Network installers need to keep switches, fibre panels and small power supplies on the outside walls of depots, schools and pumping stations. The equipment must stay dry, cool and locked away for years, with only an occasional service visit. They need an outdoor wall-mounted 19-inch rack cabinet with 12 units of height and a lockable front door. Two people lift it onto wall anchors. One person then fits equipment and cables from the front. The wall may face sun and driving rain. With the door locked, nobody outside may be able to undo what holds the door or any outer cover.

| Need | Target or limit |
|---|---|
| Yearly volume | 1,500 |
| Equipment | 12U to IEC 60297, 350 mm deep in every unit, 50 kg in all |
| Room on the wall, door shut | 750 mm wide, 750 mm high, 700 mm out from the wall |
| Empty mass | 42 kg at most |
| Wall anchors | M8 |
| Heat from equipment | 180 W, with inside air at most 15 K above outside; if fans are used, with any one stopped |
| Supply | 230 V |
| Protection | IP54 |
| Wind, door shut | 800 Pa, pressure or suction |
| Cables, from below | one bundle of 40 mm, two cables of 20 mm, two thin leads |
| Door opening | 100° or more |
| Effort on a key | 2 N m at most |
| Earthing | 0.1 Ω at most from the door to the site's earth |
| Manufacturing cost | €350 at most |

# The design

**What the wall and the weather ask**

I rate the cabinet for 60 kg of equipment, a fifth over the need. With about 37 kg of cabinet, the wall carries 97 kg, or 950 N, centred some 340 mm out. With anchors 486 mm apart in height, the upper pair is pulled by 950 × 340 / 486 = 665 N. Suction of 800 Pa on the 0.39 m² front adds about 78 N per anchor, so each upper anchor sees some 410 N.

Removing 180 W at a 15 K rise takes 180 / (1,200 × 15) = 0.010 m³/s, or 10 l/s. I aim for 11.

**Sealed or ventilated**

A sealed box has no filter to change. A body of 600 × 615 × 560 mm has about 1.7 m² of skin clear of the wall. At 5.5 W/m²K and 15 K it sheds 143 W, even in shade. Grown to the full 750 × 750 × 700 mm it would shed about 220 W, but its plain walls and roof weigh 3.7 m² × 1.2 mm × 7,850 kg/m³ = 35 kg. Flanges, rails, channels, beams and lugs add about 8 kg, which breaks the 42 kg limit. A size between, with 2.2 m² of skin, would shed the 180 W in shade but leave nothing for the sun. So the cabinet is ventilated: air enters low in the door and leaves under the roof.

**Skins: thin steel, folded and painted**

The skins are 1.2 mm DC01. Going to 1.5 mm adds 2.8 m² × 0.3 mm × 7,850 = 6.6 kg and ends at 43 kg. Stainless would need no paint, but at roughly €2.50 more per kilogram the 26 kg of skins would take €65 of the €350. Zinc phosphate and polyester powder cost less, but their life outdoors isn't shown yet: welded samples need a corrosion test.

Sides, back, floor and top are separate panels, laser cut and welded; all but the flat back are bent on a press brake. One U for the back and sides would save two seams. But with 560 mm legs on a 600 mm base, the first leg comes within (600 − 560) × 0.71 = 28 mm of the punch line during the last bend, where the press beam is.

**Hanging it up**

Four cranked lugs of 3 mm S235 hold the body 20 mm off the wall, with 10 mm holes for M8. At 410 N and 21.5 mm from hole to crank, a 50 mm wide lug sees 410 × 21.5 / 75 = 118 MPa, about half its yield. Its foot spreads to 104 mm along the side's rear flange, which the back panel supports from inside.

**Rails that move, cables behind them**

Four 2 mm angle rails carry the equipment. They bolt to slotted channels welded to the sides, three on the left and two on the right. Each slot gives 100 mm of travel. The bolts' 6.4 mm square necks sit in 7 mm slots and 7 mm rail holes, so a loose rail can drop 1.2 mm at most.

Front and rear mounting faces stand up to 410 mm apart. The cable glands could go below the equipment, but the largest stands 55 mm above the floor and the bottom unit begins only 26 mm above it, so a unit would be lost. They go behind the rear rails instead: one M63, two M32 and two cone grommets.

**Moving the air with one fan stopped**

One large fan would leave nothing in reserve. Two 120 mm fans sit side by side in a tray under the top, each sealed by a foam ring to its own 116 mm outlet. The tray's underside is 9.9 mm above the top unit, and 6.8 mm at the fan screws.

An idle fan would let air back in through its outlet. Each outlet therefore has a 7 mm collar and a loose polycarbonate flap. The flap weighs 0.11 N and the bore is 0.0106 m², so about 11 Pa lifts it. It also sheds drips outside the collar.

Sixteen louvres give 39 cm² of inlet, behind which stand an insect mesh and a fleece mat. A fan rated 42 l/s free and 90 Pa shut off gives about 90 × (1 − 11/42) = 66 Pa at 11 l/s. I estimate the path takes 51 Pa with the rack full.

**Keeping rain out**

The opening's edge is folded forward 19.6 mm and then outward, forming a gutter all round. Its outer face sinks 2.3 mm into a 6 mm foam gasket in the door. Water entering the door gap runs round the gutter and drops out below.

A separate roof overhangs by 15 mm on all sides and ends 3 mm above the door. It stands on two beams of 2 mm galvanised steel, because powder can't reach the lap between beam and roof. Four M6 studs point down through the top, with their nuts inside.

**A door that can't be taken off from outside**

Outside hinges would open further, but their pins would be exposed. These pins stand inside the door's return and outside the gasket. Tails on the door's hinge leaves meet the body's leaves at 120°.

Two quarter-turn locks turn 4 mm steel cams behind the body's rim. The foam pushes back with about 55 N per cam. A 10° ramp draws the door in, and I estimate 1.7 N m on the key. A 20° ramp would add 55 N × 42 mm × 0.19 = 0.44 N m and go over the limit. Suction raises the cam load to about 130 N, or 173 MPa beside the square hole.

A frame of 20 × 12 mm channels stiffens the door.

**Processes at 1,500 a year**

Dedicated press tools for panels this large would be slow to pay back. Louvres, rail holes, slots and filter windows repeat, so those pieces go on a turret punch. Holes stay clear of bends, and the rails keep more than one thickness beside each square. The roof is a sheared blank, notched on the same punch. Other steel sheet parts are laser cut. Body, roof and door are coated after their last weld, with threads and earth points masked. Patterns that span welds get 8 mm holes for M6.

The gasket is die-cut from foam sheet, and its middle yields the fan seals. Locks, fans, glands, hinge pins, electrics and fasteners are bought.

**Electrics and earth**

Mains passes through an inlet, fuse and switch to both fans in parallel, which run whenever they are switched on. A thermostat closing at 35 °C would spare them, but below 16 °C outside it would never start them, and the skin alone needs 15 × 180 / 143 = 19 K to shed the heat. The hinges run in acetal bushes, so they can't be relied on to earth the door. A flexible lead does that. Toothed washers and serrated nuts bite through the paint of the channels and rails.

**Order of assembly**

1. Weld or clinch the fittings to the panels, weld the body, then add its lugs. Clinch the studs into the beams and weld these to the roof. Weld the door.
2. Coat them and the loose sheet parts.
3. Fit the flaps and fan seals, then the roof.
4. Wire the fan tray and screw it under the top.
5. Fit rails, glands, grommets and drain.
6. Fit hinge bushes, gasket, filter and locks to the door. Hang it, push in and clip the pins, and connect its earth lead.

**Check against the brief**

| Target | Verdict |
|---|---|
| 12U, 350 mm deep | Met: 36 holes per rail, 410 mm in every unit |
| 50 kg | To be tested: the lugs work out, the thin sheet at their feet needs a load test |
| Room on the wall | Met: 670 × 653 × 621 mm |
| 42 kg empty | Met: 36.7 kg |
| M8 anchors | Met: 10 mm holes |
| 180 W at 15 K, one fan stopped | Missed if a short is what stops the fan, as the shared fuse then stops both. Otherwise to be tested: 66 Pa available against an estimated 51, in cold weather too, as no thermostat holds the fans off. Running all the time, they will wear sooner and the mat will clog sooner, so the time between service visits has to be worked out. The sun's heat isn't in these sums and must be added |
| 230 V | Met: fans and fittings rated for it |
| IP54 | To be tested |
| 800 Pa, door shut | To be tested: lugs and cams work out, spot welds are unproven |
| Cables | To be tested: 45 mm and 23 mm bores and two grommets take them, but the large gland's ring may not seal round a loose bundle; it would then need a multi-hole insert |
| Door 100° | Met: 120° |
| Key 2 N m | To be tested: 1.7 estimated |
| Earth 0.1 Ω | To be tested |
| Door and roof fixings | Roof met: its nuts are inside. Door to be tested: the pins are covered, but a hooked tool might reach them through the 5.5 mm door gap; if one does, the pins and clips need a guard |
| €350 | Not costed: parts, labour and coating have to be priced at 1,500 a year before release; painted mild steel and general-purpose tooling serve it |

The door stop is the weakest point. It acts 11 mm from the pin and the door's edge is 592 mm away, so a push there is multiplied 54 times. I expect local yielding from about 20 N, which is some 110 Pa of wind on the open door. Nothing holds the door open, so it must be held or tied back. One person busy at the rack can't do that, and a gust could swing the door into him or her, so in wind the brief's fitting by one person is missed. Before release it needs a stay that latches it open and takes the wind well away from the pins; the stay's place and strength, and the wind up to which the door may be opened, have to be worked out. The model doesn't have the stay yet.

Both fans share one fuse and switch, so a fault there stops both. A short in one fan does so too, and then the heat target is missed: each fan needs a fuse of its own, which isn't in the model yet. The wall anchors and the gland nuts remain reachable from outside; whether they must be made tamper-proof is still to be asked of the buyer.

design.py (build123d, millimetres) builds the pieces and their assembly, and ends with product, the parts list, where each made piece names the folder of its shop programs. Its other words: bodies: what moves as one, the first standing still; joins: how the copies of a body hold; joints: a tree, each at 0 in the pose drawn; after: joints that move first; holds_by: the pair that keeps a setting, or hand, or load; stops: copies that meet at the end of a range; cables: drawn only; order: each copy with the way it comes from, and how far; show: about six seconds of the product at work; stands: false if it is held, hung or bolted down; mounted: what a wall, door or bench holds; carries: the load of its use; yearly: how many are made in a year; spec: the ratings, loads, sizes and flows of such a product; aside: pushed off its place meanwhile. Part 1 of 2:

FILE: design.py
"""Outdoor wall-mount 19-inch cabinet, 12U: welded steel, rain roof, gasketed door, filtered fan tray."""
from math import cos, degrees, radians, sin, tan

from build123d import *


# Body. Its panels have their origin in the middle of the opening, on the front face.
T = 1.2  # skins, bent to an inside radius of one thickness
BEND = 2 * T
SEAM = 0.2  # root gap of butt and corner welds
COAT = 0.2  # what powder takes from a cut-out
HALF, DEPTH = 300, 560
TOP = 315  # the body ends inside the roof
OPENING = 275  # half the opening, both ways
FLANGE_X = OPENING + BEND  # where the sides' front flanges end
LAP = 16  # weld flanges of floor and top
GLAND_THREAD = 10  # under the floor
MID = HALF + GLAND_THREAD
ENTRY_Y = 513  # behind the rack; the large gland's dome just turns clear of the back
DRAIN_D = 12.5  # in the floor's middle, its lowest point
BIG_GLAND_X, GLAND_X, GROMMET_X = -155, (-45, 30), (100, 160)
BIG_GLAND, GLAND, GROMMET = 63, 32, 25  # metric cable entries
LUG_T, LUG_H, LUG_Z, LUG_TIP, LUG_R, LUG_HOLE_X, STAND_OFF = 3, 50, 243, 35, 15, 20, 20
LUG_FOOT, LUG_FOOT_H, REAR_FLANGE = 24, 104, 26  # the lug is welded on the side's rear flange

# Roof
EAVE, ROOF_H, BEVEL, BEVEL_ANGLE, ROOF_R = 15, 40, 20, 40, 5
ROOF_GAP = 3  # over the door
ROOF_TOP = HALF + ROOF_GAP + ROOF_H
BEAM_T, BEAM_X, BEAM_FOOT, BEAM_FLANGE, BEAM_L, BEAM_STUDS = 2, 220, 28, 20, 500, 380
BEAM_H = ROOF_TOP - T - TOP

# Rack: IEC 60297, 19 inch
U, UNITS, U_HOLES, SQUARE, COLUMNS, CLEAR = 44.45, 12, (6.35, 22.225, 38.1), 9.5, 465.1, 451
RACK_Z = -6  # the rack space ends 10 under the fan tray
RAIL_L, RAIL_X, RAIL_Y = 548, 269, 60
RAIL_SPAN = 410  # the deepest unit ends before the glands
RAIL_T, RAIL_SIDE, RAIL_SCREW, CHANNEL_T = 2, 40, 22, 2
CHANNEL_H, CHANNEL_Z = 21, 195
TAB_H, TAB_L, TAB_HOLES, TAB_GAP = 16, 50, (30, 42), 2
SLOT_L, SLOT_W, NECK, RAIL_WASHER_T = 100, 7, 6.4, 0.9
SLOT_PITCH = (RAIL_SPAN - SLOT_L) / 2 - RAIL_SCREW
LEVELS = {-1: (-CHANNEL_Z, 0, CHANNEL_Z), 1: (-CHANNEL_Z, CHANNEL_Z)}  # channels, left and right

# Door
DOOR_DEPTH, DOOR_GAP = 19, 5.5
DOOR_Y = -DOOR_GAP - DOOR_DEPTH
SKIN_Y = DOOR_Y + T
HANG_PITCH = 215
LOUVRE_L, LOUVRE_W, LOUVRE_H, LOUVRE_PITCH, LOUVRES, LOUVRE_Z = 50, 11, 7, (66, 15), (4, 4), -138
FRAME_W, FRAME_H, STIFFENER_W, STIFFENER_H = 420, 490, 20, 12
GASKET_OUT, GASKET_W, GASKET_T, SQUEEZE = 284, 10, 6, 2.3
LIP, LIP_RETURN = SQUEEZE - GASKET_T - SKIN_Y, 8  # the body's gutter, which the gasket seals on
COVER_W, COVER_H, COVER_IN, COVER_Z = 320, 150, 15, -92  # its low flange is level with the lowest louvres' mouths
WINDOW, WINDOW_PITCH, WINDOWS = 29, 36, (7, 3)
COVER_SCREWS = [(x, y) for x in (-142, 142) for y in (-47, 47)] + [(0, -63)]
MAT_T, MAT_LIFT, SCREEN_T, BUSH_FOOT = 10, 5, 0.4, 12

# Hinges: a headed pin, bare in the body leaf and bushed in the door leaf, whose tails stop the door
LEAF_T, PIN_D, PIN_L, PIN_PLAY, CURL = 2.5, 5, 70, 0.4, 290
HINGE_L, KNUCKLE_L, END_PLAY, HINGE_Z, SWING = 66, 30, 0.6, 190, 120
BUSH_D, BUSH_RIM, CLIP_AT = 9, 1, HINGE_L + 1
PIN_X, PIN_Y = HALF - T - LEAF_T - BUSH_D / 2, -13
KNUCKLE_R = (PIN_D + PIN_PLAY) / 2 + LEAF_T
LEAF_L, LEAF_FOOT = 200, 14  # the door leaf spreads its load along the door's corner
STOP_L, STOP_LEAN = 130, 8  # the body leaf runs on behind the gutter's lip, where the tails land
TAIL = (BUSH_D / 2 * sin(radians(SWING + STOP_LEAN)) + KNUCKLE_R - LEAF_T) / -cos(radians(SWING + STOP_LEAN))

# Locks: quarter turn, cut-out 22.5 with flats of 20.2, spindle 8 square
LOCK_X, LOCK_Z, LOCK_D, LOCK_HEAD, LOCK_BARREL, CAP_PIVOT = -242, 200, 38, 8, 18, 31
LOCK_HOLE, LOCK_FLATS, SPINDLE = 22.5, 20.2, 8
SHOULDER = LOCK_BARREL + 0.2
CAM_T, CAM_W, CAM_L, CRANK_AT, CRANK_ANGLE = 4, 20, 48, 14, 30
RAMP, RAMP_ANGLE, RAMP_FROM = SQUEEZE + 0.4, 10, 30
CRANK = T - DOOR_Y - SHOULDER

# Fan tray: two 120 mm fans, holes 105 apart
FAN, FAN_H, FAN_BORE, FAN_HOLES, FAN_FLANGE, FAN_PITCH, FAN_TAB = 120, 38, 116, 105, 5, 166, 36
FAN_GAP, FAN_SEAL_W = 4, 10  # a foam ring seals each fan to the top
TRAY_W, TRAY_D, TRAY_Y, TRAY_EAR = 330, 220, 240, 18
TRAY_H = T + FAN_H + FAN_GAP
TRAY_SCREWS = (TRAY_W + 20, 160)
GRILLE_R, GRILLE_SLOT, GRILLE_SPOKE = (31, 39, 47, 55), 6, 3
SWITCH_CUT, SWITCH_AT = (19.2, 13), (0, 11.5)
INLET_CUT, INLET_AT, FUSE_CUT, FUSE_AT = (27.4, 19.8), (50, 27.5), (13, 13), (0, 30)  # facing the door, behind the opening's rim
TRAY_STUD, LEAD_HOLE, LEAD_AT = (50, 85), 8, (92, 20)

# Exhaust: over each fan a collar, and a flap that covers it against drips and shuts it when the fan stands
COLLAR_H, COLLAR_T, FLAP_D, FLAP_T, GUIDE_R, GUIDE_L = 7, 2, 156, 0.5, 70, 20
FLAP_LIFT = GUIDE_L - COLLAR_H - FLAP_T

# Earthing
DOOR_STUD, LEAD_D = (140, -208), 4
WALL_STUD, SITE_STUD, TOP_STUD, WALL_CLIP, CLIP_H = (32, -170), (32, -110), (BEAM_X, 80), 45, 3.5
STUD_FOOT, TOOTHED_T, TERMINAL_T = 1.5, 0.7, 0.8

M4_CLEAR, M6_CLEAR, M4_CLINCH, WASHER_T, M4_TOOTHED_T = 4.5, 6.6, 5.4, 1, 0.5
M4_LOOSE, M6_LOOSE = 5.3, 8  # for patterns that span welds or bends
ON, UNDER = (Align.CENTER, Align.CENTER, Align.MIN), (Align.CENTER, Align.CENTER, Align.MAX)


def section(t, *points):
    """Bent sheet of thickness t, about its centre line."""
    with BuildSketch() as sketch:
        with BuildLine():
            FilletPolyline(*points, radius=1.5 * t)
        trace(line_width=t)
    return sketch.sketch


def channel(t, width, height):
    x = (width - t) / 2
    return section(t, (-x, height), (-x, t / 2), (x, t / 2), (x, height))


def hat(width, height, brim):
    x, y = (width - T) / 2, height - T / 2
    return section(T, (-width / 2 - brim, y), (-x, y), (-x, T / 2), (x, T / 2), (x, y), (width / 2 + brim, y))


def gutter():
    """Centre line of the lip: (distance from the opening's middle, y)."""
    return (OPENING + T / 2, T / 2), (OPENING + T / 2, T / 2 - LIP), (OPENING + LIP_RETURN, T / 2 - LIP)


def side(hand):
    x, rear = HALF - T / 2, DEPTH - T / 2
    with BuildPart() as panel:
        with BuildSketch(Plane.XY.offset(-HALF)):
            add(section(T, *[(hand * u, y) for u, y in ((HALF - REAR_FLANGE, rear), (x, rear), (x, T / 2), (FLANGE_X, T / 2))]))
        extrude(amount=HALF + TOP, dir=(0, 0, 1))
        with BuildSketch():
            add(section(T, *[(hand * u, y) for u, y in ((HALF - BEND, T / 2), *gutter())]))
        extrude(amount=OPENING + T, both=True)
        with Locations((hand * (FLANGE_X + OPENING + LIP_RETURN) / 2, T / 2 - LIP)):  # the sealing face runs into the corners
            Box(LIP_RETURN - BEND, T, 2 * (OPENING + LIP_RETURN))
    return panel.part


def make_left_side():
    return side(-1)


def make_right_side():
    return side(1)


def make_back():
    with BuildPart() as back:
        with Locations((0, DEPTH - 1.5 * T, (TOP - HALF) / 2)):
            Box(2 * (HALF - BEND), T, HALF + TOP)
    return back.part


def pan(level):
    """Floor or top, with its outer face at this level: weld flanges on three edges and the gutter in front."""
    way = 1 if level > 0 else -1
    z, lap, x, rear = level - way * T / 2, level - way * LAP, HALF - 1.5 * T, DEPTH - 2.5 * T
    with BuildPart() as panel:
        with BuildSketch(Plane.YZ):
            add(section(T, (rear, lap), (rear, z), (BEND, z)))
        extrude(amount=HALF - T - BEND, both=True)
        with BuildSketch(Plane.YZ):
            add(section(T, (rear - BEND, z), (T / 2, z), (T / 2, way * FLANGE_X)))
        extrude(amount=FLANGE_X - SEAM, both=True)
        with Locations([(k * (FLANGE_X + HALF - BEND) / 2, BEND, z) for k in (-1, 1)]):  # reaches the sides' front flanges
            Box(HALF - BEND - FLANGE_X - 2 * T, 2 * (T - SEAM), T)
        with BuildSketch(Plane.YZ):
            add(section(T, (T / 2, level - way * BEND), *[(y, way * u) for u, y in gutter()]))
        extrude(amount=OPENING - SEAM, both=True)
        with Locations((0, T / 2 - LIP, way * (FLANGE_X + OPENING + LIP_RETURN) / 2)):
            Box(2 * (FLANGE_X - SEAM), T, LIP_RETURN - BEND)
        with BuildSketch(Plane.XZ.offset(-BEND)):
            add(section(T, (-x, lap), (-x, z), (x, z), (x, lap)))
        extrude(amount=DEPTH - 2 * T - 2 * BEND, dir=(0, 1, 0))
    return panel.part


def make_floor():
    with BuildPart() as floor:
        add(pan(-HALF))
        with BuildSketch(Plane.XY.offset(-HALF)):  # EN 62444 metric entries
            for places, d in (([BIG_GLAND_X], BIG_GLAND), (GLAND_X, GLAND), (GROMMET_X, GROMMET)):
                with Locations([(x, ENTRY_Y) for x in places]):
                    Circle((d + 0.5) / 2)
            with Locations((0, DEPTH / 2)):
                Circle(DRAIN_D / 2)
        extrude(amount=T, mode=Mode.SUBTRACT)
    return floor.part


def make_top():
    with BuildPart() as top:
        add(pan(TOP))
        with BuildSketch(Plane.XY.offset(TOP)):  # exhaust, tray nuts and roof studs
            for y, grid, d in ((TRAY_Y, (FAN_PITCH, 0, 2, 1), FAN_BORE), (TRAY_Y, (*TRAY_SCREWS, 2, 2), M4_CLINCH), (DEPTH / 2, (2 * BEAM_X, BEAM_STUDS, 2, 2), M6_LOOSE)):
                with Locations((0, y)), GridLocations(*grid):
                    Circle(d / 2)
        extrude(amount=-T, mode=Mode.SUBTRACT)
    return top.part


def make_wall_lug():
    """Origin on the body's rear edge; the crank stands in line with the side."""
    x, wall = -LUG_T / 2, STAND_OFF - LUG_T / 2
    with BuildPart() as lug:
        with BuildSketch():
            add(section(LUG_T, (-LUG_FOOT, LUG_T / 2), (x, LUG_T / 2), (x, wall), (LUG_TIP, wall)))
        extrude(amount=LUG_H / 2, both=True)
        fillet(lug.edges().filter_by(Axis.Y).group_by(Axis.X)[-1], LUG_R)
        with BuildSketch(Plane.XZ), Locations((-LUG_FOOT, 0)):
            Rectangle(LUG_FOOT - 2.5 * LUG_T, LUG_FOOT_H, align=(Align.MIN, Align.CENTER))
        extrude(amount=-LUG_T)
        fillet(lug.edges().filter_by(Axis.Y).filter_by(lambda edge: abs(edge.center().Z) > LUG_H / 2 + 1), LUG_T)
        with Locations(Pos(LUG_HOLE_X, wall) * Rot(X=90)):
            Hole(10 / 2)  # M8 anchor
    return lug.part


def make_roof():
    """Origin on the middle of its top. Bevelled in front and at the sides, a plain gable at the wall; corners welded."""
    pitch, outer = radians(BEVEL_ANGLE), ROOF_R + T
    drop, upper, lower = BEVEL * tan(pitch), outer * tan(pitch / 2), outer * tan(radians(90 - BEVEL_ANGLE) / 2)  # the last two: set-backs of the bends
    inset, half = BEVEL + upper, (DEPTH - DOOR_Y) / 2 + EAVE
    x, front, rear = HALF + EAVE - inset, inset - half, half - outer
    slope, skirt = BEVEL / cos(pitch) - upper - lower, ROOF_H - drop - lower
    hip, corner = slope * cos(pitch) + ROOF_R * sin(pitch) - SEAM, inset - T - SEAM

    def flange(edge, angle, left, right, outline):
        """Bends down from an edge of the underside, and adds a flat; gives the flat's far edge."""
        axis = Axis(edge.from_local_coords((0, 0, -ROOF_R)), -edge.x_dir)
        with BuildSketch(Plane(edge.origin, edge.x_dir, -edge.y_dir)) as end:
            Polygon((left, 0), (right, 0), (right, T), (left, T), align=None)
        revolve(end.sketch, axis, angle)
        flat = Plane(edge.location * Pos(0, 0, -ROOF_R) * Rot(X=-angle) * Pos(0, 0, ROOF_R))
        with BuildSketch(flat) as face:
            Polygon(*outline, align=None)
        extrude(face.sketch, T, dir=flat.z_dir)
        return Plane(flat.location * Pos(0, max(y for _, y in outline)))

    with BuildPart() as roof:
        with Locations((0, (front + rear) / 2)):
            Box(2 * x, rear - front, T, align=UNDER)
        mitre, butt = (ROOF_R * sin(pitch) - 3 * SEAM, hip, corner), (ROOF_R - SEAM,) * 3  # how far an end runs on at the bevel's root, at its foot and on the skirt
        for turn, out, left, right, start, end in ((180, -front, -x, x, mitre, mitre), (90, x, front, rear, mitre, butt), (-90, x, -rear, -front, butt, mitre)):
            a, b = [left - on for on in start], [right + on for on in end]
            edge = flange(Plane(Rot(Z=turn) * Pos(0, out, -T)), BEVEL_ANGLE, left, right, [(a[0], 0), (b[0], 0), (b[1], slope), (a[1], slope)])
            flange(edge, 90 - BEVEL_ANGLE, a[1], b[1], [(a[2], 0), (b[2], 0), (b[2], skirt), (a[2], skirt)])
        gable = [(x + upper + outer / tan(pitch), 0), (HALF + EAVE, drop - outer), (HALF + EAVE, ROOF_H - outer)]
        flange(Plane(Pos(0, rear, -T)), 90, -x, x, gable + [(-u, v) for u, v in reversed(gable)])
    return roof.part


def make_roof_beam():
    """An open Z, which the powder reaches all over. Origin under the line of its studs."""
    t, x = BEAM_T, BEAM_FOOT / 2
    with BuildPart() as beam:
        with BuildSketch(Plane.XZ):
            add(section(t, (-x, t / 2), (x, t / 2), (x, BEAM_H - t / 2), (x + BEAM_FLANGE, BEAM_H - t / 2)))
        extrude(amount=BEAM_L / 2, both=True)
        with GridLocations(0, BEAM_STUDS, 1, 2):
            Hole(6 / 2)  # M6 clinch studs
    return beam.part


def make_collar():
    """Keeps water on the top out of the fan, and is the flap's seat."""
    return ring(FAN_BORE, FAN_BORE + 2 * COLLAR_T, COLLAR_H)


def make_flap():
    """Floats on the fan's air at 11 Pa. Its rim and its holes drip outside the collar."""
    with BuildPart() as flap:
        with BuildSketch():
            Circle(FLAP_D / 2)
            with PolarLocations(GUIDE_R, 3, 90):
                Circle(M6_LOOSE / 2, mode=Mode.SUBTRACT)
        extrude(amount=FLAP_T)
    return flap.part


def make_fan_seal():
    return ring(FAN_BORE, FAN_BORE + 2 * FAN_SEAL_W, GASKET_T)


def make_depth_channel():
    """Origin on the side wall, level with the slots. The slots' ends stop the rails."""
    t, width, end = CHANNEL_T, HALF - T - RAIL_X, RAIL_SPAN / 2 + TAB_GAP + CHANNEL_T / 2
    with BuildPart() as bar:
        with BuildSketch(Plane.XZ), Locations(Pos(-width / 2, CHANNEL_H - TAB_H / 2) * Rot(Z=180)):
            add(channel(t, width, CHANNEL_H))
        extrude(amount=end - 1.5 * t, both=True)
        with BuildSketch():
            add(section(t, (-TAB_L, -end), (-t / 2, -end), (-t / 2, end), (-TAB_L, end)))
        extrude(amount=TAB_H / 2, both=True)
        with BuildSketch(Plane.YZ.offset(-width)), GridLocations(SLOT_PITCH, 0, 3, 1):
            Rectangle(SLOT_L + M6_CLEAR, SLOT_W)
        extrude(amount=t, mode=Mode.SUBTRACT)
        with Locations([Pos(-x, y) * Rot(X=90) for x in TAB_HOLES for y in (-end, end)]):  # the welding jig's pins take these
            Cylinder(M4_CLEAR / 2, 2 * t, mode=Mode.SUBTRACT)
    return bar.part


def rail(hand):
    """Origin in the rack's middle, on the mounting face."""
    t = RAIL_T
    with BuildPart() as post:
        with BuildSketch():
            add(section(t, (hand * CLEAR / 2, t / 2), (hand * (RAIL_X - t / 2), t / 2), (hand * (RAIL_X - t / 2), RAIL_SIDE)))
        extrude(amount=RAIL_L / 2, both=True)
        with BuildSketch(Plane.XZ):
            with Locations([(hand * COLUMNS / 2, RACK_Z + z - U / 2) for z in U_HOLES]), GridLocations(0, U, 1, UNITS):
                Rectangle(SQUARE + COAT, SQUARE + COAT)
        extrude(amount=-t, mode=Mode.SUBTRACT)
        with Locations(Plane.YZ.offset(hand * RAIL_X)), Locations([(RAIL_SCREW, z) for z in LEVELS[-1]]):
            Box(SLOT_W, SLOT_W, 2 * t, mode=Mode.SUBTRACT)
    return post.part


def make_left_rail():
    return rail(-1)


def make_right_rail():
    return rail(1)


def tray(width, height, depth):
    """Open towards +z, its flanges corner to corner."""
    with BuildPart() as dish:
        for turn, across, along in ((0, width, height), (90, height, width)):
            with BuildSketch(Plane.XZ.rotated((0, 0, turn))):
                add(channel(T, across, depth))
            extrude(amount=along / 2 - BEND, both=True)
            with Locations(Pos(0, 0, BEND) * Rot(Z=turn)), GridLocations(across - T, 0, 2, 1):
                Box(T, along - BEND - SEAM, depth - BEND, align=ON)
    return dish.part


def louvre(drop):
    """The hood's outside, or its underside one thickness lower; the mouth is at -y."""
    x, y, h = LOUVRE_L / 2, LOUVRE_W / 2, LOUVRE_H
    with BuildPart() as hood:
        with BuildSketch(Plane.XZ.offset(y)):
            Polygon((-x, -drop), (-x, -T - drop), (x, -T - drop), (x, -drop), (x - h, h - drop), (h - x, h - drop), align=None)
        extrude(amount=LOUVRE_W, dir=(0, 1, 0))
        split(bisect_by=Plane((0, y, -drop), z_dir=(0, h, LOUVRE_W)), keep=Keep.BOTTOM)
    return hood.part


def make_door():
    """Origin on the middle of its outer face, z outward. Corners welded and dressed."""
    with BuildPart() as door:
        add(tray(2 * HALF, 2 * HALF, DOOR_DEPTH), rotation=(180, 0, 0))
        with BuildSketch(), Locations((LOCK_X, 0)), GridLocations(0, 2 * LOCK_Z, 1, 2):
            Circle((LOCK_HOLE + COAT) / 2)
            Rectangle(LOCK_FLATS + COAT, 2 * LOCK_HOLE, mode=Mode.INTERSECT)
        extrude(amount=-T, mode=Mode.SUBTRACT)
        with Locations([Pos(k * HANG_PITCH, HALF, -12) * Rot(X=90) for k in (-1, 0, 1)]):  # for the coating line's hooks
            Cylinder(M4_CLEAR / 2, BEND, mode=Mode.SUBTRACT)
        with Locations((0, LOUVRE_Z)), GridLocations(*LOUVRE_PITCH, *LOUVRES):
            add(louvre(0))
            add(louvre(T), mode=Mode.SUBTRACT)
    return door.part


def stiffener(length):
    with BuildPart() as bar:
        with BuildSketch(Plane.XZ):
            add(channel(T, STIFFENER_W, STIFFENER_H))
        extrude(amount=length / 2, both=True)
    return bar.part


def make_upright_stiffener():
    return stiffener(FRAME_H)


def make_cross_stiffener():
    return stiffener(FRAME_W - 2 * (STIFFENER_W + SEAM))


def make_gasket():
    """Soft EPDM sponge, 14 kPa at this squeeze: 55 N on each cam."""
    with BuildPart() as gasket:
        with BuildSketch():
            RectangleRounded(2 * GASKET_OUT, 2 * GASKET_OUT, GASKET_W + 3)
            offset(amount=-GASKET_W, mode=Mode.SUBTRACT)
        extrude(amount=GASKET_T)
    return gasket.part


def knuckle(radius, start):
    """The curl's section about its centre line, anticlockwise from this angle."""
    with BuildSketch() as curl:
        with BuildLine():
            CenterArc((0, 0), radius, start, CURL)
        trace(line_width=LEAF_T)
    return curl.sketch


def make_body_leaf():
    """Origin on the pin's axis, its web along x. Its flange is welded in the gutter, outside the seal."""
    lean, y = radians(STOP_LEAN), LEAF_T / 2 - KNUCKLE_R
    x = (OPENING + T + LEAF_T / 2 - PIN_X - y * sin(lean)) / cos(lean)
    flange = -PIN_Y - BEND / 2 - SEAM + x * sin(lean) - y * cos(lean)
    with BuildPart() as leaf:
        with BuildSketch():
            add(section(LEAF_T, (x - flange * sin(lean), y + flange * cos(lean)), (x, y), (0, y)))
        extrude(amount=STOP_L / 2, both=True)
        with BuildSketch(Plane.XZ), GridLocations(0, HINGE_L + STOP_L, 1, 2):  # for the pin's head and clip
            RectangleRounded(BUSH_D + END_PLAY, STOP_L, LEAF_T / 2)
        extrude(amount=KNUCKLE_R, both=True, mode=Mode.SUBTRACT)
        with BuildSketch():
            add(knuckle(-y, -90))
        extrude(amount=HINGE_L / 2, both=True)
        with BuildSketch(Plane.XZ):  # for the door leaf's knuckle
            RectangleRounded(BUSH_D + 2 * LEAF_T + END_PLAY, KNUCKLE_L + 2 * (BUSH_RIM + END_PLAY), LEAF_T)
        extrude(amount=KNUCKLE_R, both=True, mode=Mode.SUBTRACT)
    return leaf.part


def make_door_leaf():
    """Origin on the pin's axis. It is welded to the door's skin and return, and the pin's head passes beside it."""
    x, y, notch = (BUSH_D + LEAF_T) / 2, SKIN_Y + LEAF_T / 2 - PIN_Y, (HINGE_L - KNUCKLE_L) / 2 + LEAF_T
    with BuildPart() as leaf:
        with BuildSketch():
            add(section(LEAF_T, (x + LEAF_T / 2 - LEAF_FOOT, y), (x, y), (x, TAIL)))
        extrude(amount=LEAF_L / 2, both=True)
        with BuildSketch(Plane.YZ):
            Rectangle(TAIL, KNUCKLE_L + 2 * notch, align=(Align.MIN, Align.CENTER))
            with GridLocations(0, KNUCKLE_L + notch, 1, 2):  # for the body leaf's knuckles
                RectangleRounded(BUSH_D + END_PLAY, notch, LEAF_T / 2)
        extrude(amount=2 * x, mode=Mode.SUBTRACT)
        with BuildSketch():
            add(knuckle(x, 0))
        extrude(amount=KNUCKLE_L / 2, both=True)
    return leaf.part

def make_cam():
    """Origin on the spindle's shoulder. The tongue's underside bears behind the body's front flange."""
    t, run = CAM_T, CRANK / tan(radians(CRANK_ANGLE))
    with BuildPart() as cam:
        with BuildSketch(Plane.XZ):
            add(section(t, (-CAM_W / 2, t / 2), (CRANK_AT, t / 2), (CRANK_AT + run, CRANK + t / 2), (CAM_L, CRANK + t / 2)))
        extrude(amount=CAM_W / 2, both=True)
        fillet(cam.edges().filter_by(Axis.Z).group_by(Axis.X)[0], CAM_W / 2 - 1)
        fillet(cam.edges().filter_by(Axis.Z).group_by(Axis.X)[-1], t)
        Box(SPINDLE + 0.2, SPINDLE + 0.2, 2 * t, mode=Mode.SUBTRACT)
        with BuildSketch(Plane.YZ.offset(RAMP_FROM)):  # the leading edge draws the door in
            width = RAMP / tan(radians(RAMP_ANGLE))
            Polygon((-CAM_W / 2, CRANK), (width - CAM_W / 2, CRANK), (-CAM_W / 2, CRANK + RAMP), align=None)
        extrude(amount=CAM_L, dir=(1, 0, 0), mode=Mode.SUBTRACT)
    return cam.part


def make_filter_cover():
    """Its corners are welded shut: what drips from the mat can only leave by the lowest louvres."""
    with BuildPart() as cover:
        add(tray(COVER_W, COVER_H, COVER_IN + T - GASKET_T + SQUEEZE))
        with BuildSketch():
            with GridLocations(WINDOW_PITCH, WINDOW_PITCH, *WINDOWS):
                Rectangle(WINDOW, WINDOW)
            with Locations(COVER_SCREWS):
                Circle(M4_LOOSE / 2)
        extrude(amount=T, mode=Mode.SUBTRACT)
    return cover.part


def make_filter_seal():
    """Seals the cover's rim, and holds the mat off the sheet. Its low side bridges from the cover's flange to the louvres."""
    with BuildPart() as seal:
        with BuildSketch():
            RectangleRounded(COVER_W + 8, COVER_H + 8, 2)
            with Locations((0, -3)):
                RectangleRounded(COVER_W - 16, COVER_H - 10, 2, mode=Mode.SUBTRACT)
        extrude(amount=GASKET_T)
    return seal.part


def pad(thickness):
    """Hangs on the cover's bushes, clear of the water on its low flange."""
    with BuildPart() as sheet:
        with BuildSketch():
            with Locations((0, MAT_LIFT / 2)):
                RectangleRounded(COVER_W - 4, COVER_H - 4 - MAT_LIFT, 3)
            with Locations(COVER_SCREWS[:4]):
                Circle(M6_CLEAR / 2, mode=Mode.SUBTRACT)
            with Locations((0, -COVER_H / 2)):
                SlotCenterToCenter(COVER_H + 2 * COVER_SCREWS[4][1], M6_LOOSE, rotation=90, mode=Mode.SUBTRACT)
        extrude(amount=thickness)
    return sheet.part


def make_filter_mat():
    return pad(MAT_T)


def grille():
    """Rings of slots, too narrow for a finger."""
    with BuildSketch() as slots:
        for r in GRILLE_R:
            spoke = degrees((GRILLE_SLOT + GRILLE_SPOKE) / r)
            for start in range(45, 360, 90):
                SlotArc(Edge.make_circle(r, start_angle=start + spoke / 2, end_angle=start + 90 - spoke / 2), GRILLE_SLOT)
    return slots.sketch


def make_fan_tray():
    """Origin on the middle of its underside."""
    with BuildPart() as box:
        with BuildSketch(Plane.XZ):
            add(hat(TRAY_W, TRAY_H, TRAY_EAR))
        extrude(amount=TRAY_D / 2 - BEND, both=True)
        with BuildSketch(Plane.YZ):
            add(channel(T, TRAY_D, TRAY_H - SEAM))
        extrude(amount=TRAY_W / 2 - BEND, both=True)
        with BuildSketch(), GridLocations(FAN_PITCH, 0, 2, 1):
            add(grille())
            with GridLocations(FAN_HOLES, FAN_HOLES, 2, 2):
                Circle(M4_CLEAR / 2)
        extrude(amount=T, mode=Mode.SUBTRACT)
        with GridLocations(*TRAY_SCREWS, 2, 2):
            Hole(M4_LOOSE / 2)
        for (x, z), (w, h) in ((SWITCH_AT, SWITCH_CUT), (INLET_AT, INLET_CUT), (FUSE_AT, FUSE_CUT)):
            with Locations((x, -TRAY_D / 2, z)):
                Box(w + COAT, BEND, h + COAT, mode=Mode.SUBTRACT)
        with Locations(Pos(TRAY_W / 2, *LEAD_AT) * Rot(Y=90)):
            Cylinder(LEAD_HOLE / 2, BEND, mode=Mode.SUBTRACT)
    return box.part


# Bought parts

def ring(bore, outside, height, z=0):
    with BuildPart() as part:
        with BuildSketch(Plane.XY.offset(z)):
            Circle(outside / 2)
            Circle(bore / 2, mode=Mode.SUBTRACT)
        extrude(amount=height)
    return part.part


def nut(d, flats, height):
    with BuildPart() as part:
        with BuildSketch():
            RegularPolygon(flats / 2, 6, major_radius=False)
            if d:
                Circle(d / 2, mode=Mode.SUBTRACT)
        extrude(amount=height)
    return part.part


def pan_screw(d, length):
    head, height = {3: (5.6, 2.4), 4: (8, 3.1)}[d]
    with BuildPart() as screw:
        Cylinder(head / 2, height, align=ON)
        fillet(screw.edges().sort_by(Axis.Z)[-1], height / 2)
        with Locations((0, 0, height)), PolarLocations(0, 2, angular_range=180):
            Box(d, d / 5, height, mode=Mode.SUBTRACT)
        Cylinder(d / 2, length, align=UNDER)
    return screw.part


def make_flange_nut():
    with BuildPart() as part:
        add(nut(6, 10, 6))
        add(ring(6, 14, 1.1))
    return part.part


def make_carriage_bolt():
    with BuildPart() as bolt:
        Cylinder(16 / 2, 3.5, align=ON)
        fillet(bolt.edges().sort_by(Axis.Z)[-1], 3)
        Box(NECK, NECK, 4, align=UNDER)
        Cylinder(6 / 2, 16, align=UNDER)
    return bolt.part


def make_flange_bolt(length):
    with BuildPart() as bolt:
        add(nut(0, 10, 6.6))
        Cylinder(14 / 2, 1.1, align=ON)
        Cylinder(6 / 2, length, align=UNDER)
    return bolt.part


def make_nyloc(d, flats, height):
    """Nylon-insert nut."""
    with BuildPart() as part:
        add(nut(d, flats, 0.8 * d))
        add(ring(d, flats - 0.4, height))
    return part.part


def make_blind_nut():
    with BuildPart() as part:
        add(ring(4, M4_CLINCH, 0.9, -0.9))
        Cylinder(7.9 / 2, 2, align=ON)
        Cylinder(5.2 / 2, 10, align=ON)
        Cylinder(4 / 2, 7, align=ON, mode=Mode.SUBTRACT)
    return part.part


def make_clinch_stud():
    with BuildPart() as stud:
        Cylinder(6 / 2, 16, align=ON)
        chamfer(stud.edges().sort_by(Axis.Z)[-1], 0.6)
    return stud.part


def make_hinge_pin():
    """Origin under its head."""
    with BuildPart() as pin:
        Cylinder(PIN_D / 2, PIN_L, align=UNDER)
        chamfer(pin.edges().sort_by(Axis.Z)[0], 0.8)
        Cylinder(8 / 2, 2, align=ON)
        add(ring(4, PIN_D, 0.75, -CLIP_AT), mode=Mode.SUBTRACT)  # groove for DIN 6799 4
    return pin.part


def make_hinge_bush():
    with BuildPart() as bush:
        add(ring(PIN_D + 0.1, BUSH_D + 2, BUSH_RIM))
        add(ring(PIN_D + 0.1, BUSH_D, 10, -10))
    return bush.part


def make_e_clip():
    """Open towards +x."""
    with BuildPart() as clip:
        add(ring(4, 9, 0.7))
        Box(9, 3.3, 2, align=(Align.MIN, Align.CENTER, Align.CENTER), mode=Mode.SUBTRACT)
    return clip.part


def make_earth_stud():
    with BuildPart() as stud:
        Cylinder(14 / 2, STUD_FOOT, align=ON)
        Cylinder(6 / 2, STUD_FOOT + 12, align=ON)
    return stud.part


def make_weld_bush(length):
    with BuildPart() as bush:
        Cylinder(BUSH_FOOT / 2, 1, align=ON)
        Cylinder(6 / 2, length, align=ON)
        with Locations((0, 0, length)):
            Hole(4 / 2, 8)
    return bush.part


def make_toothed_washer(bore, outside, t, inward=False):
    with BuildPart() as washer:
        add(ring(bore, outside, t))
        with PolarLocations((bore if inward else outside) / 2, 12):
            Box(outside / 5, 0.8, 2, mode=Mode.SUBTRACT)
    return washer.part


def make_ring_terminal():
    with BuildPart() as lug:
        add(ring(6.4, 12, TERMINAL_T))
        with Locations((8, 0)):
            Box(8, 4, TERMINAL_T, align=ON)
        with Locations(Pos(14, 0, 2.8) * Rot(Y=90)):
            Cylinder(3, 10)
    return lug.part


def make_cable_clip():
    with BuildPart() as clip:
        Box(16, 16, 1, align=ON)
        Box(6, LEAD_D + 3, 2 * CLIP_H, align=ON)
        with Locations(Pos(0, 0, CLIP_H) * Rot(Y=90)):
            Cylinder(LEAD_D / 2, 6, mode=Mode.SUBTRACT)
    return clip.part


def make_lock_housing():
    """Origin on the door's face, z outward."""
    with BuildPart() as housing:
        with BuildSketch():
            Circle(22 / 2)  # M22 x 1.5
            Rectangle(LOCK_FLATS - 0.2, LOCK_HOLE, mode=Mode.INTERSECT)
        extrude(amount=-LOCK_BARREL)
        Cylinder(LOCK_D / 2, LOCK_HEAD - 0.1, align=ON)
        with BuildSketch(Plane.XZ):  # the cap's lug
            Polygon((0, 0), (CAP_PIVOT, 0), (CAP_PIVOT, LOCK_HEAD - 0.1), (0, LOCK_HEAD - 0.1), align=None)
            with Locations((CAP_PIVOT, LOCK_HEAD)):
                Circle(6)
                Circle(1.55, mode=Mode.SUBTRACT)
        extrude(amount=2.9, both=True)
        with Locations((0, 0, LOCK_HEAD)):
            CounterBoreHole(7.05, 9.05, 4)
    return housing.part


def make_lock_plug():
    with BuildPart() as plug:
        with Locations((0, 0, -SHOULDER)):
            Cylinder(7, SHOULDER + LOCK_HEAD - 4, align=ON)
            Box(SPINDLE, SPINDLE, CAM_T - 0.2, align=UNDER)
        with Locations((0, 0, LOCK_HEAD - 4)):
            Cylinder(9, 3.8, align=ON)
        with Locations((0, 0, LOCK_HEAD)):
            Box(2, 8, 20, mode=Mode.SUBTRACT)  # keyway
        with Locations((0, 0, -SHOULDER - CAM_T)):
            Cylinder(6 / 2, 12, align=ON, mode=Mode.SUBTRACT)  # M6
    return plug.part


def make_lock_cap():
    with BuildPart() as cap:
        with Locations((0, 0, LOCK_HEAD)):
            Cylinder(LOCK_D / 2, LOCK_HEAD, align=ON)
        fillet(cap.edges().sort_by(Axis.Z)[-1], 2.5)
        with BuildSketch(Plane.XZ.offset(3), Plane.XZ.offset(-6)):  # fork
            Polygon((0, LOCK_HEAD), (CAP_PIVOT, LOCK_HEAD), (CAP_PIVOT, LOCK_HEAD + 6), (0, LOCK_HEAD + 6), align=None)
            with Locations((CAP_PIVOT, LOCK_HEAD)):
                Circle(6)
        extrude(amount=3, dir=(0, -1, 0))
        with Locations(Pos(CAP_PIVOT, 0, LOCK_HEAD) * Rot(X=90)):
            Cylinder(1.5, 12)
    return cap.part


def make_gland(d, flats, height):
    """Shut by its blanking plug until a cable is led in."""
    with BuildPart() as gland:
        with Locations((0, 0, 16)):
            add(nut(0, flats, height - 16), rotation=(0, 0, 30))
        with BuildPart(mode=Mode.INTERSECT) as dome:
            Cylinder(0.56 * flats, height, align=ON)
            fillet(dome.edges().sort_by(Axis.Z)[-1], 9)
        add(nut(0, flats, 11), rotation=(0, 0, 30))
        with Locations((0, 0, -T - GLAND_THREAD)):
            Cylinder(d / 2, 30, align=ON)
            Cylinder(0.36 * d, height, align=ON, mode=Mode.SUBTRACT)
        with Locations((0, 0, height)):
            Hole(0.36 * d, 4)
    return gland.part


def make_grommet():
    r = (GROMMET + 0.5) / 2
    with BuildPart() as grommet:
        with BuildSketch(Plane.XZ):
            Polygon((0, 18), (3, 18), (r + 3, 2), (r + 3, 0), (r, 0), (r, -T), (r + 2, -T), (r, -5), (r - 3, -5), (r - 3, 4), (0, 16), align=None)
        revolve()
    return grommet.part


def make_drain():
    """Its lips open to water from above, and shut against spray and insects."""
    r = DRAIN_D / 2
    with BuildPart() as drain:
        with BuildSketch(Plane.XZ):
            Polygon((0, -7), (r - 2, -2), (r - 2, 0.6), (r + 2, 0.6), (r + 2, 0), (r, 0), (r, -T), (r + 1.5, -T), (1, -9), (0, -9), align=None)
        revolve()
    return drain.part


def make_lead_grommet():
    with BuildPart() as grommet:
        add(ring(3, LEAD_HOLE + 3, T + 3, -T - 1.5))
        add(ring(LEAD_HOLE, LEAD_HOLE + 3, T, -T), mode=Mode.SUBTRACT)
    return grommet.part


def make_fan_frame():
    """Draws in at z = 0; the motor hangs from four struts at the outlet."""
    with BuildPart() as frame:
        with BuildSketch(Plane.XY, Plane.XY.offset(FAN_H - FAN_FLANGE)):
            RectangleRounded(FAN, FAN, 5)
        extrude(amount=FAN_FLANGE)
        Cylinder(FAN / 2 - 0.5, FAN_H, align=ON)
        with Locations([(FAN_TAB, y, z) for y, z in ((-50, 14), (-50, 24), (50, 14))]):  # neutral, live and earth tabs
            Box(2.8, 16, 0.8)
        Hole(FAN_BORE / 2)
        with GridLocations(FAN_HOLES, FAN_HOLES, 2, 2):
            Hole(4.3 / 2)
        with Locations((0, 0, FAN_H)):
            Cylinder(26, 3, align=UNDER)
            Cylinder(6, 25, align=UNDER)
            with PolarLocations(0, 2, 45, 180):
                Box(FAN_BORE + 1, 4, 3, align=UNDER)
    return frame.part


def make_fan_rotor():
    with BuildPart() as rotor:
        with Locations((0, 0, 3)):
            Cylinder(26, FAN_H - 7, align=ON)
        with PolarLocations(39, 5), Locations(Pos(0, 0, 18) * Rot(X=40)):
            Box(32, 34, 1.5)
        with Locations((0, 0, FAN_H)):
            Hole(6.05, 25.1)
    return rotor.part


def snap_body(cut, bezel, depth):
    """A panel part's bezel and body, with a barb each side behind the sheet."""
    with BuildPart() as body:
        Box(*bezel, 2, align=ON)
        Box(cut[0] - 0.2, cut[1] - 0.2, depth, align=UNDER)
        with BuildSketch(Plane.XZ):
            x = cut[0] / 2
            Polygon((-x - 0.5, -T), (1 - x, -8), (x - 1, -8), (x + 0.5, -T), align=None)
        extrude(amount=2, both=True)
    return body.part


def make_switch():
    with BuildPart() as switch:
        add(snap_body(SWITCH_CUT, (21, 15), 11))
        with Locations((0, 0, -11)), GridLocations(7, 0, 2, 1):
            Box(0.8, 4.8, 6, align=UNDER)
        Box(15.2, 10.2, 10, mode=Mode.SUBTRACT)
        with Locations(Rot(X=90)):
            Cylinder(1.05, 12, mode=Mode.SUBTRACT)
    return switch.part


def make_rocker():
    with BuildPart() as rocker:
        with BuildSketch(Plane.XZ):
            Polygon((-6.5, 3), (-7, -1), (7, -1), (5, 5), (0, 3.4), align=None)
        extrude(amount=5, both=True)
        with Locations(Rot(X=90)):
            Cylinder(1, 11.8)
    return rocker.part


def make_inlet():
    """IEC 60320 C14 with a V-Lock notch, which the latch of the cord's connector clicks into."""
    with BuildPart() as inlet:
        add(snap_body(INLET_CUT, (31, 23), 20))
        with BuildSketch(Plane.XY.offset(2)) as recess:
            Rectangle(24.25, 16.3)
            chamfer(recess.vertices().group_by(Axis.Y)[-1], 4)
        extrude(amount=-18, mode=Mode.SUBTRACT)
        for x, y, length in ((-7, -2, 12), (7, -2, 12), (0, 2, 15)):
            with Locations((x, y, -16)):
                Box(2, 4, length, align=ON)
                Box(0.8, 4.8, 12, align=UNDER)
        with Locations((0, INLET_CUT[1] / 2, -5)):
            Box(5, 4, 3, mode=Mode.SUBTRACT)
    return inlet.part


def make_fuse_holder():
    with BuildPart() as holder:
        add(snap_body(FUSE_CUT, (15, 15), 26))
        Cylinder(11 / 2, 12, align=ON)  # the cap, turned by hand
        with Locations((0, 0, -26)), GridLocations(7, 0, 2, 1):
            Box(0.8, 4.8, 6, align=UNDER)
    return holder.part


# Places
BODY = Pos(0, 0, MID)
DOOR = BODY * Pos(0, DOOR_Y) * Rot(X=90)  # z outward
SKIN = BODY * Pos(0, SKIN_Y) * Rot(0, 0, 180) * Rot(X=90)  # z inward
FLOOR = BODY * Pos(0, ENTRY_Y, T - HALF)
DECK = BODY * Pos(0, DEPTH / 2, TOP)
VENT = BODY * Pos(0, TRAY_Y, TOP)
TRAY = VENT * Pos(0, 0, -T - TRAY_H)
FLIP = Rot(Y=180)
REAR = Pos(0, 2 * RAIL_Y + RAIL_SPAN) * Rot(Z=180)
HINGES = [BODY * Pos(PIN_X, PIN_Y, z) for z in (HINGE_Z, -HINGE_Z)]
LOCKS = [DOOR * Pos(LOCK_X, z) for z in (LOCK_Z, -LOCK_Z)]
CAMS = [at * Pos(0, 0, -SHOULDER) * FLIP for at in LOCKS]
FILTER = SKIN * Pos(0, COVER_Z)
FANS = [TRAY * Pos(x, 0, T) for x in (-FAN_PITCH / 2, FAN_PITCH / 2)]
OUTLETS = [VENT * at for at in GridLocations(FAN_PITCH, 0, 2, 1)]
GUIDES = [at * guide for at in OUTLETS for guide in PolarLocations(GUIDE_R, 3, 90)]
SWITCH, INLET, FUSE = [TRAY * Pos(x, -TRAY_D / 2, z) * Rot(X=90) for x, z in (SWITCH_AT, INLET_AT, FUSE_AT)]
LEAD = TRAY * Pos(TRAY_W / 2, *LEAD_AT) * Rot(Y=90)
STUDS = [at * Rot(Z=180) for at in (SKIN * Pos(-DOOR_STUD[0], DOOR_STUD[1]), BODY * Pos(HALF - T, *WALL_STUD) * Rot(Y=-90), TRAY * Pos(*TRAY_STUD, T),
                                    BODY * Pos(HALF - T, *SITE_STUD) * Rot(Y=-90), DECK * Pos(*TOP_STUD, -T) * FLIP * Rot(Z=-90))]  # door, wall, fan tray, the site's earth, top
FAN_FIXINGS = [at * hole for at in FANS for hole in GridLocations(FAN_HOLES, FAN_HOLES, 2, 2)]
CLIPS = [STUDS[0] * Pos((FRAME_W - STIFFENER_W) / 2 - DOOR_STUD[0], 0, STIFFENER_H), STUDS[1] * Pos(WALL_CLIP, 0)]
RAIL_FIXINGS = [BODY * Pos(hand * RAIL_X, y, z) * Rot(Y=-90 * hand) for y in (RAIL_Y + RAIL_SCREW, RAIL_Y + RAIL_SPAN - RAIL_SCREW) for hand in LEVELS for z in LEVELS[hand]]
ROOF_FIXINGS = [DECK * at * Pos(0, 0, -T) * FLIP for at in GridLocations(2 * BEAM_X, BEAM_STUDS, 2, 2)]  # z downward
ROOF_EARTH = ROOF_FIXINGS[3] * Pos(0, 0, WASHER_T) * Rot(Z=-90)
TRAY_FIXINGS = [VENT * at for at in GridLocations(*TRAY_SCREWS, 2, 2)]

if __name__ == "__main__":
    lug, beam, bar, left_rail, right_rail = make_wall_lug(), make_roof_beam(), make_depth_channel(), make_left_rail(), make_right_rail()
    upright, cross, cam, collar, flap, fan_seal = make_upright_stiffener(), make_cross_stiffener(), make_cam(), make_collar(), make_flap(), make_fan_seal()
    body_leaf, door_leaf, pin, hinge_bush, e_clip = make_body_leaf(), make_door_leaf(), make_hinge_pin(), make_hinge_bush(), make_e_clip()
    bush, guide, large_washer = make_weld_bush(COVER_IN), make_weld_bush(GUIDE_L), ring(4.3, 12, WASHER_T)
    housing, plug, cap, lock_nut = make_lock_housing(), make_lock_plug(), make_lock_cap(), nut(22, 27, 4)
    fan, rotor = make_fan_frame(), make_fan_rotor()
    gland, gland_nut, grommet = make_gland(GLAND, 41, 50), nut(GLAND, 41, 7), make_grommet()
    m4x6, m4x16, m4_nut = pan_screw(4, 6), pan_screw(4, 16), make_nyloc(4, 7, 5)
    rail_bolt, cam_bolt, flange_nut = make_carriage_bolt(), make_flange_bolt(10), make_flange_nut()
    bonded_seal, m4_toothed, rail_washer = ring(6.2, 16, WASHER_T), make_toothed_washer(4.3, 8, M4_TOOTHED_T), make_toothed_washer(10.5, 18, RAIL_WASHER_T, inward=True)
    m4_clinch, roof_stud = make_blind_nut(), make_clinch_stud()
    stud, toothed, terminal, clip = make_earth_stud(), make_toothed_washer(6.4, 11, TOOTHED_T), make_ring_terminal(), make_cable_clip()
    assembly = Compound(children=[
        BODY * make_left_side(),  # Left side-1
        BODY * make_right_side(),  # Right side-1
        BODY * make_back(),  # Back-1
        BODY * make_floor(),  # Floor-1
        BODY * make_top(),  # Top-1
        *[BODY * Pos(0, DEPTH, z) * Rot(Y=turn) * Pos(HALF, 0) * lug for turn in (180, 0) for z in (LUG_Z, -LUG_Z)],  # Wall lug
        *[BODY * Pos(hand * (HALF - T), RAIL_Y + RAIL_SPAN / 2, z) * Rot(Z=90 - 90 * hand) * bar for hand in LEVELS for z in LEVELS[hand]],  # Depth channel
        *[BODY * end * Pos(0, RAIL_Y) * left_rail for end in (Pos(), REAR)],  # Left rail
        *[BODY * end * Pos(0, RAIL_Y) * right_rail for end in (Pos(), REAR)],  # Right rail
        *[at * Pos(0, 0, -CHANNEL_T) * FLIP * rail_washer for at in RAIL_FIXINGS],  # Rail washer
        *[at * Pos(0, 0, -CHANNEL_T - RAIL_WASHER_T) * FLIP * rail_bolt for at in RAIL_FIXINGS],  # Rail bolt
        *[at * Pos(0, 0, RAIL_T) * flange_nut for at in RAIL_FIXINGS],  # Rail nut
        BODY * Pos(0, (DOOR_Y + DEPTH) / 2, ROOF_TOP) * make_roof(),  # Roof-1
        *[DECK * Rot(Z=turn) * Pos(BEAM_X, 0) * beam for turn in (180, 0)],  # Roof beam
        *[at * Pos(0, 0, -T - BEAM_T) * roof_stud for at in ROOF_FIXINGS],  # Roof stud
        *[at * bonded_seal for at in ROOF_FIXINGS],  # Sealing washer
        *[at * Pos(0, 0, WASHER_T + lug_t) * flange_nut for at, lug_t in zip(ROOF_FIXINGS, (0, 0, 0, TERMINAL_T))],  # Roof nut
        *[at * collar for at in OUTLETS],  # Collar
        *[at * Pos(0, 0, COLLAR_H) * flap for at in OUTLETS],  # Flap
        *[at * guide for at in GUIDES],  # Flap guide
        *[at * Pos(0, 0, GUIDE_L) * large_washer for at in GUIDES],  # Flap washer
        *[at * Pos(0, 0, GUIDE_L + WASHER_T) * m4x6 for at in GUIDES],  # Flap screw
        *[at * Pos(0, 0, -T - GASKET_T) * fan_seal for at in OUTLETS],  # Fan seal
        DOOR * make_door(),  # Door-1

        *[SKIN * Pos(k * (FRAME_W - STIFFENER_W) / 2, 0, STIFFENER_H) * FLIP * upright for k in (-1, 1)],  # Upright stiffener
        *[SKIN * Pos(0, k * (FRAME_H - STIFFENER_W) / 2, STIFFENER_H) * FLIP * Rot(Z=90) * cross for k in (-1, 1)],  # Cross stiffener
        SKIN * make_gasket(),  # Gasket-1
        *[at * Rot(Z=-STOP_LEAN) * body_leaf for at in HINGES],  # Body leaf
        *[at * door_leaf for at in HINGES],  # Door leaf
        *[at * end * Pos(0, 0, KNUCKLE_L / 2) * hinge_bush for at in HINGES for end in (Pos(), FLIP)],  # Hinge bush
        *[at * Pos(0, 0, HINGE_L / 2) * pin for at in HINGES],  # Hinge pin

        *[at * Pos(0, 0, HINGE_L / 2 - CLIP_AT) * Rot(Z=-90) * e_clip for at in HINGES],  # Pin clip
        *[at * housing for at in LOCKS],  # Lock housing
        *[at * plug for at in LOCKS],  # Lock plug
        *[at * cap for at in LOCKS],  # Lock cap
        *[at * Pos(0, 0, -T) * FLIP * lock_nut for at in LOCKS],  # Lock nut
        *[at * cam for at in CAMS],  # Cam
        *[at * Pos(0, 0, CAM_T) * cam_bolt for at in CAMS],  # Cam bolt
        *[FILTER * Pos(*p) * bush for p in COVER_SCREWS],  # Weld bush
        FILTER * make_filter_seal(),  # Filter seal-1
        FILTER * Pos(0, 0, GASKET_T) * pad(SCREEN_T),  # Insect screen-1
        FILTER * Pos(0, 0, GASKET_T + SCREEN_T) * make_filter_mat(),  # Filter mat-1
        FILTER * Pos(0, 0, COVER_IN + T) * FLIP * make_filter_cover(),  # Filter cover-1
        *[FILTER * Pos(*p, COVER_IN + T) * m4_toothed for p in COVER_SCREWS],  # Cover washer
        *[FILTER * Pos(*p, COVER_IN + T + M4_TOOTHED_T) * m4x6 for p in COVER_SCREWS],  # Cover screw
        TRAY * make_fan_tray(),  # Fan tray-1
        *[at * m4_clinch for at in TRAY_FIXINGS],  # Tray nut
        *[at * Pos(0, 0, -2 * T) * FLIP * m4_toothed for at in TRAY_FIXINGS],  # Lock washer
        *[at * Pos(0, 0, -2 * T - M4_TOOTHED_T) * FLIP * m4x6 for at in TRAY_FIXINGS],  # Tray screw
        *[at * fan for at in FANS],  # Fan frame
        *[at * rotor for at in FANS],  # Fan rotor
        *[at * Pos(0, 0, -T) * FLIP * m4x16 for at in FAN_FIXINGS],  # Fan screw
        *[at * Pos(0, 0, FAN_FLANGE) * m4_nut for at in FAN_FIXINGS],  # Fan nut
        SWITCH * make_switch(),  # Switch-1
        SWITCH * make_rocker(),  # Rocker-1
        INLET * make_inlet(),  # Mains inlet-1
        FUSE * make_fuse_holder(),  # Fuse holder-1
        LEAD * make_lead_grommet(),  # Lead grommet-1
        FLOOR * Pos(BIG_GLAND_X, 0) * make_gland(BIG_GLAND, 72, 55),  # Large gland-1
        FLOOR * Pos(BIG_GLAND_X, 0, -T) * FLIP * nut(BIG_GLAND, 72, 8),  # Large gland nut-1
        *[FLOOR * Pos(x, 0) * gland for x in GLAND_X],  # Gland
        *[FLOOR * Pos(x, 0, -T) * FLIP * gland_nut for x in GLAND_X],  # Gland nut
        *[FLOOR * Pos(x, 0) * grommet for x in GROMMET_X],  # Grommet
        BODY * Pos(0, DEPTH / 2, T - HALF) * make_drain(),  # Drain valve-1
        *[at * stud for at in STUDS],  # Earth stud
        *[at * Pos(0, 0, STUD_FOOT) * toothed for at in STUDS],  # Toothed washer
        *[at * terminal for at in [at * Pos(0, 0, STUD_FOOT + TOOTHED_T) for at in STUDS] + [ROOF_EARTH]],  # Ring terminal
        *[at * Pos(0, 0, STUD_FOOT + TOOTHED_T + TERMINAL_T) * flange_nut for at in STUDS],  # Earth nut
        *[at * clip for at in CLIPS],  # Cable clip
    ])


def names(piece, *numbers):
    return [f"{piece}-{n}" for n in numbers]


def each(n, *pieces):
    return [f"{piece}-{n}" for piece in pieces]


def point(place, *local):
    return list((place * Pos(*local)).position)


def made(name, material="steel DC01", finish="#e2e3e0 paint"):
    return {name: {"folder": name.lower().replace(" ", "_"), "material": material, "finish": finish}}


def thread(male, d, pitch, z0, z1):
    return {"male": male, "d": d, "pitch": pitch, "from": [0, 0, z0], "to": [0, 0, z1]}


def bought(name, material, finish, grams, *threads):
    return {"bought": name, "material": material, "finish": finish, "grams": grams, "threads": list(threads)}


def put(copies, *path):
    step = {"put": copies if isinstance(copies, list) else [copies]}
    return {**step, "path": [list(move) for move in path]} if path else step


def wire(d, colour, *stations, via=None):
    """Each station: body, place, a point and a direction in that place."""
    if via:
        stations = stations[0], ("frame", TRAY, via, X), stations[1]
    return {"d": d, "finish": colour + " plastic", "through": [[body, point(at, *p), point(Rot(*at.orientation), *way)] for body, at, p, way in stations]}


LOCK = "quarter-turn key lock IP65, grip 18, with face seal and flip cap"
FAN_UNIT = "fan 120 x 38 230 V 20 W 90 CFM 90 Pa, impedance protected"
ROCKER = "snap-in rocker switch 21 x 15, 250 V 6 A"
BLACK, PLATED = "black plastic", "zinc steel"
OUT, IN, UP, DOWN, X, Z = (0, -700, 0), (0, 80, 0), (0, 0, 80), (0, 0, -80), (1, 0, 0), (0, 0, 1)
EARTH, EARTH_WIRE, BARREL = ("Earth stud", "Toothed washer", "Ring terminal", "Earth nut"), "#c9c83c", (19, 0, 5)
FILTER_STACK = "Filter seal", "Insect screen", "Filter mat", "Filter cover"
RAILS = [  # copy, its bolts, the way to the middle along x and along y
    ("Left rail-1", (1, 2, 3), 1, 1), ("Right rail-1", (4, 5), -1, 1), ("Right rail-2", (6, 7, 8), 1, -1), ("Left rail-2", (9, 10), -1, -1),
]
RAIL_PAIRS = {"front rails": (1, range(1, 6), 1), "rear rails": (2, range(6, 11), -1)}  # each rail slides alone, but the two of a plane are set alike

product = {
    "name": "Outdoor wall-mount 19-inch rack cabinet, 12U",
    "yearly": 1500,
    "pieces": {
        **{k: v for name in ("Left side", "Right side", "Back", "Floor", "Top", "Depth channel", "Left rail", "Right rail", "Roof", "Door",
                             "Upright stiffener", "Cross stiffener", "Filter cover", "Fan tray") for k, v in made(name).items()},
        **{k: v for name in ("Wall lug", "Door leaf", "Collar") for k, v in made(name, "mild steel S235").items()},
        **made("Body leaf", "stainless steel 304", "stainless steel"),  # only its knuckles are masked: the body's coat covers its weld
        **made("Roof beam", "galvanised steel DX51D"),  # its zinc guards the lap under the roof
        **made("Flap", "PC V0", BLACK),
        **made("Cam", "mild steel S235", PLATED),
        **made("Gasket", "foam", "black rubber"),  # it and the two kinds of seal are self-adhesive EPDM sponge, drawn unsqueezed
        **made("Filter seal", "foam", "light grey rubber"),
        **made("Fan seal", "foam", "black rubber"),
        **made("Filter mat", "felt", "black felt"),  # open polyester fleece, class G2
        "Insect screen": bought("stainless insect mesh, 60% open", "stainless steel 304", "stainless steel", 25),
        "Rail washer": bought("toothed washer DIN 6797 J10.5", "steel", PLATED, 1),  # it and the nut bite through the paint, and earth the rail
        "Rail bolt": bought("carriage bolt DIN 603 M6 x 16", "steel", PLATED, 7, thread(True, 6, 1, -4, -16)),
        "Rail nut": bought("serrated flange nut DIN 6923 M6", "steel", PLATED, 3, thread(False, 6, 1, 0, 6)),
        "Roof stud": {"bought": "STUD M6x16"},
        "Sealing washer": bought("sealing washer 6.2 x 16, steel with an EPDM lip", "stainless steel 304", "stainless steel", 1),
        "Roof nut": bought("serrated flange nut DIN 6923 M6", "steel", PLATED, 3, thread(False, 6, 1, 0, 6)),
        "Flap guide": bought("large-flange tapped weld stud M4 x 20", "mild steel S235", "#e2e3e0 paint", 3, thread(False, 4, 0.7, GUIDE_L, GUIDE_L - 7)),
        "Flap washer": bought("large washer ISO 7093 M4", "stainless steel 304", "stainless steel", 0.8),
        "Flap screw": {"bought": "ISO7045 M4x6"},  # with a thread-locking patch
        "Hinge bush": bought("flanged bush 5 x 9 x 10", "acetal (POM)", "white plastic", 0.7),
        "Hinge pin": bought("headed clevis pin 5 x 70, grooved for an E-clip", "stainless steel 303", "stainless steel", 11),
        "Pin clip": {"bought": "DIN6799 4", "material": "stainless steel 304", "finish": "stainless steel"},
        "Lock housing": bought(LOCK, "zinc", "#2b2b2d paint", 70, thread(True, 22, 1.5, 0, -LOCK_BARREL)),
        "Lock plug": bought(LOCK, "zinc", "chrome", 25, thread(False, 6, 1, 0.2 - SHOULDER - CAM_T, 12 - SHOULDER - CAM_T)),
        "Lock cap": bought(LOCK, "PA6", "#2b2b2d plastic", 10),
        "Lock nut": bought("lock nut M22 x 1.5", "steel", PLATED, 8, thread(False, 22, 1.5, 0, 4)),
        "Cam bolt": bought("serrated flange bolt DIN 6921 M6 x 10", "steel", PLATED, 6, thread(True, 6, 1, 0, -10)),
        "Weld bush": bought("large-flange tapped weld stud M4 x 15", "mild steel S235", "#e2e3e0 paint", 2, thread(False, 4, 0.7, COVER_IN, COVER_IN - 7)),
        "Cover washer": bought("toothed washer DIN 6797 A4.3", "steel", PLATED, 0.1),  # earths the cover
        "Cover screw": {"bought": "ISO7045 M4x6"},
        "Tray nut": bought("blind self-clinching nut M4", "steel", PLATED, 1.5, thread(False, 4, 0.7, -0.9, 6.2)),  # closed, so that the top stays tight
        "Lock washer": bought("toothed washer DIN 6797 A4.3", "steel", PLATED, 0.1),
        "Tray screw": {"bought": "ISO7045 M4x6"},
        "Fan frame": bought(FAN_UNIT, "aluminium A380", "black paint", 380),
        "Fan rotor": bought(FAN_UNIT, "PBT-GF30 V0", BLACK, 150),
        "Fan screw": {"bought": "ISO7045 M4x16"},
        "Fan nut": {"bought": "ISO10511 M4"},
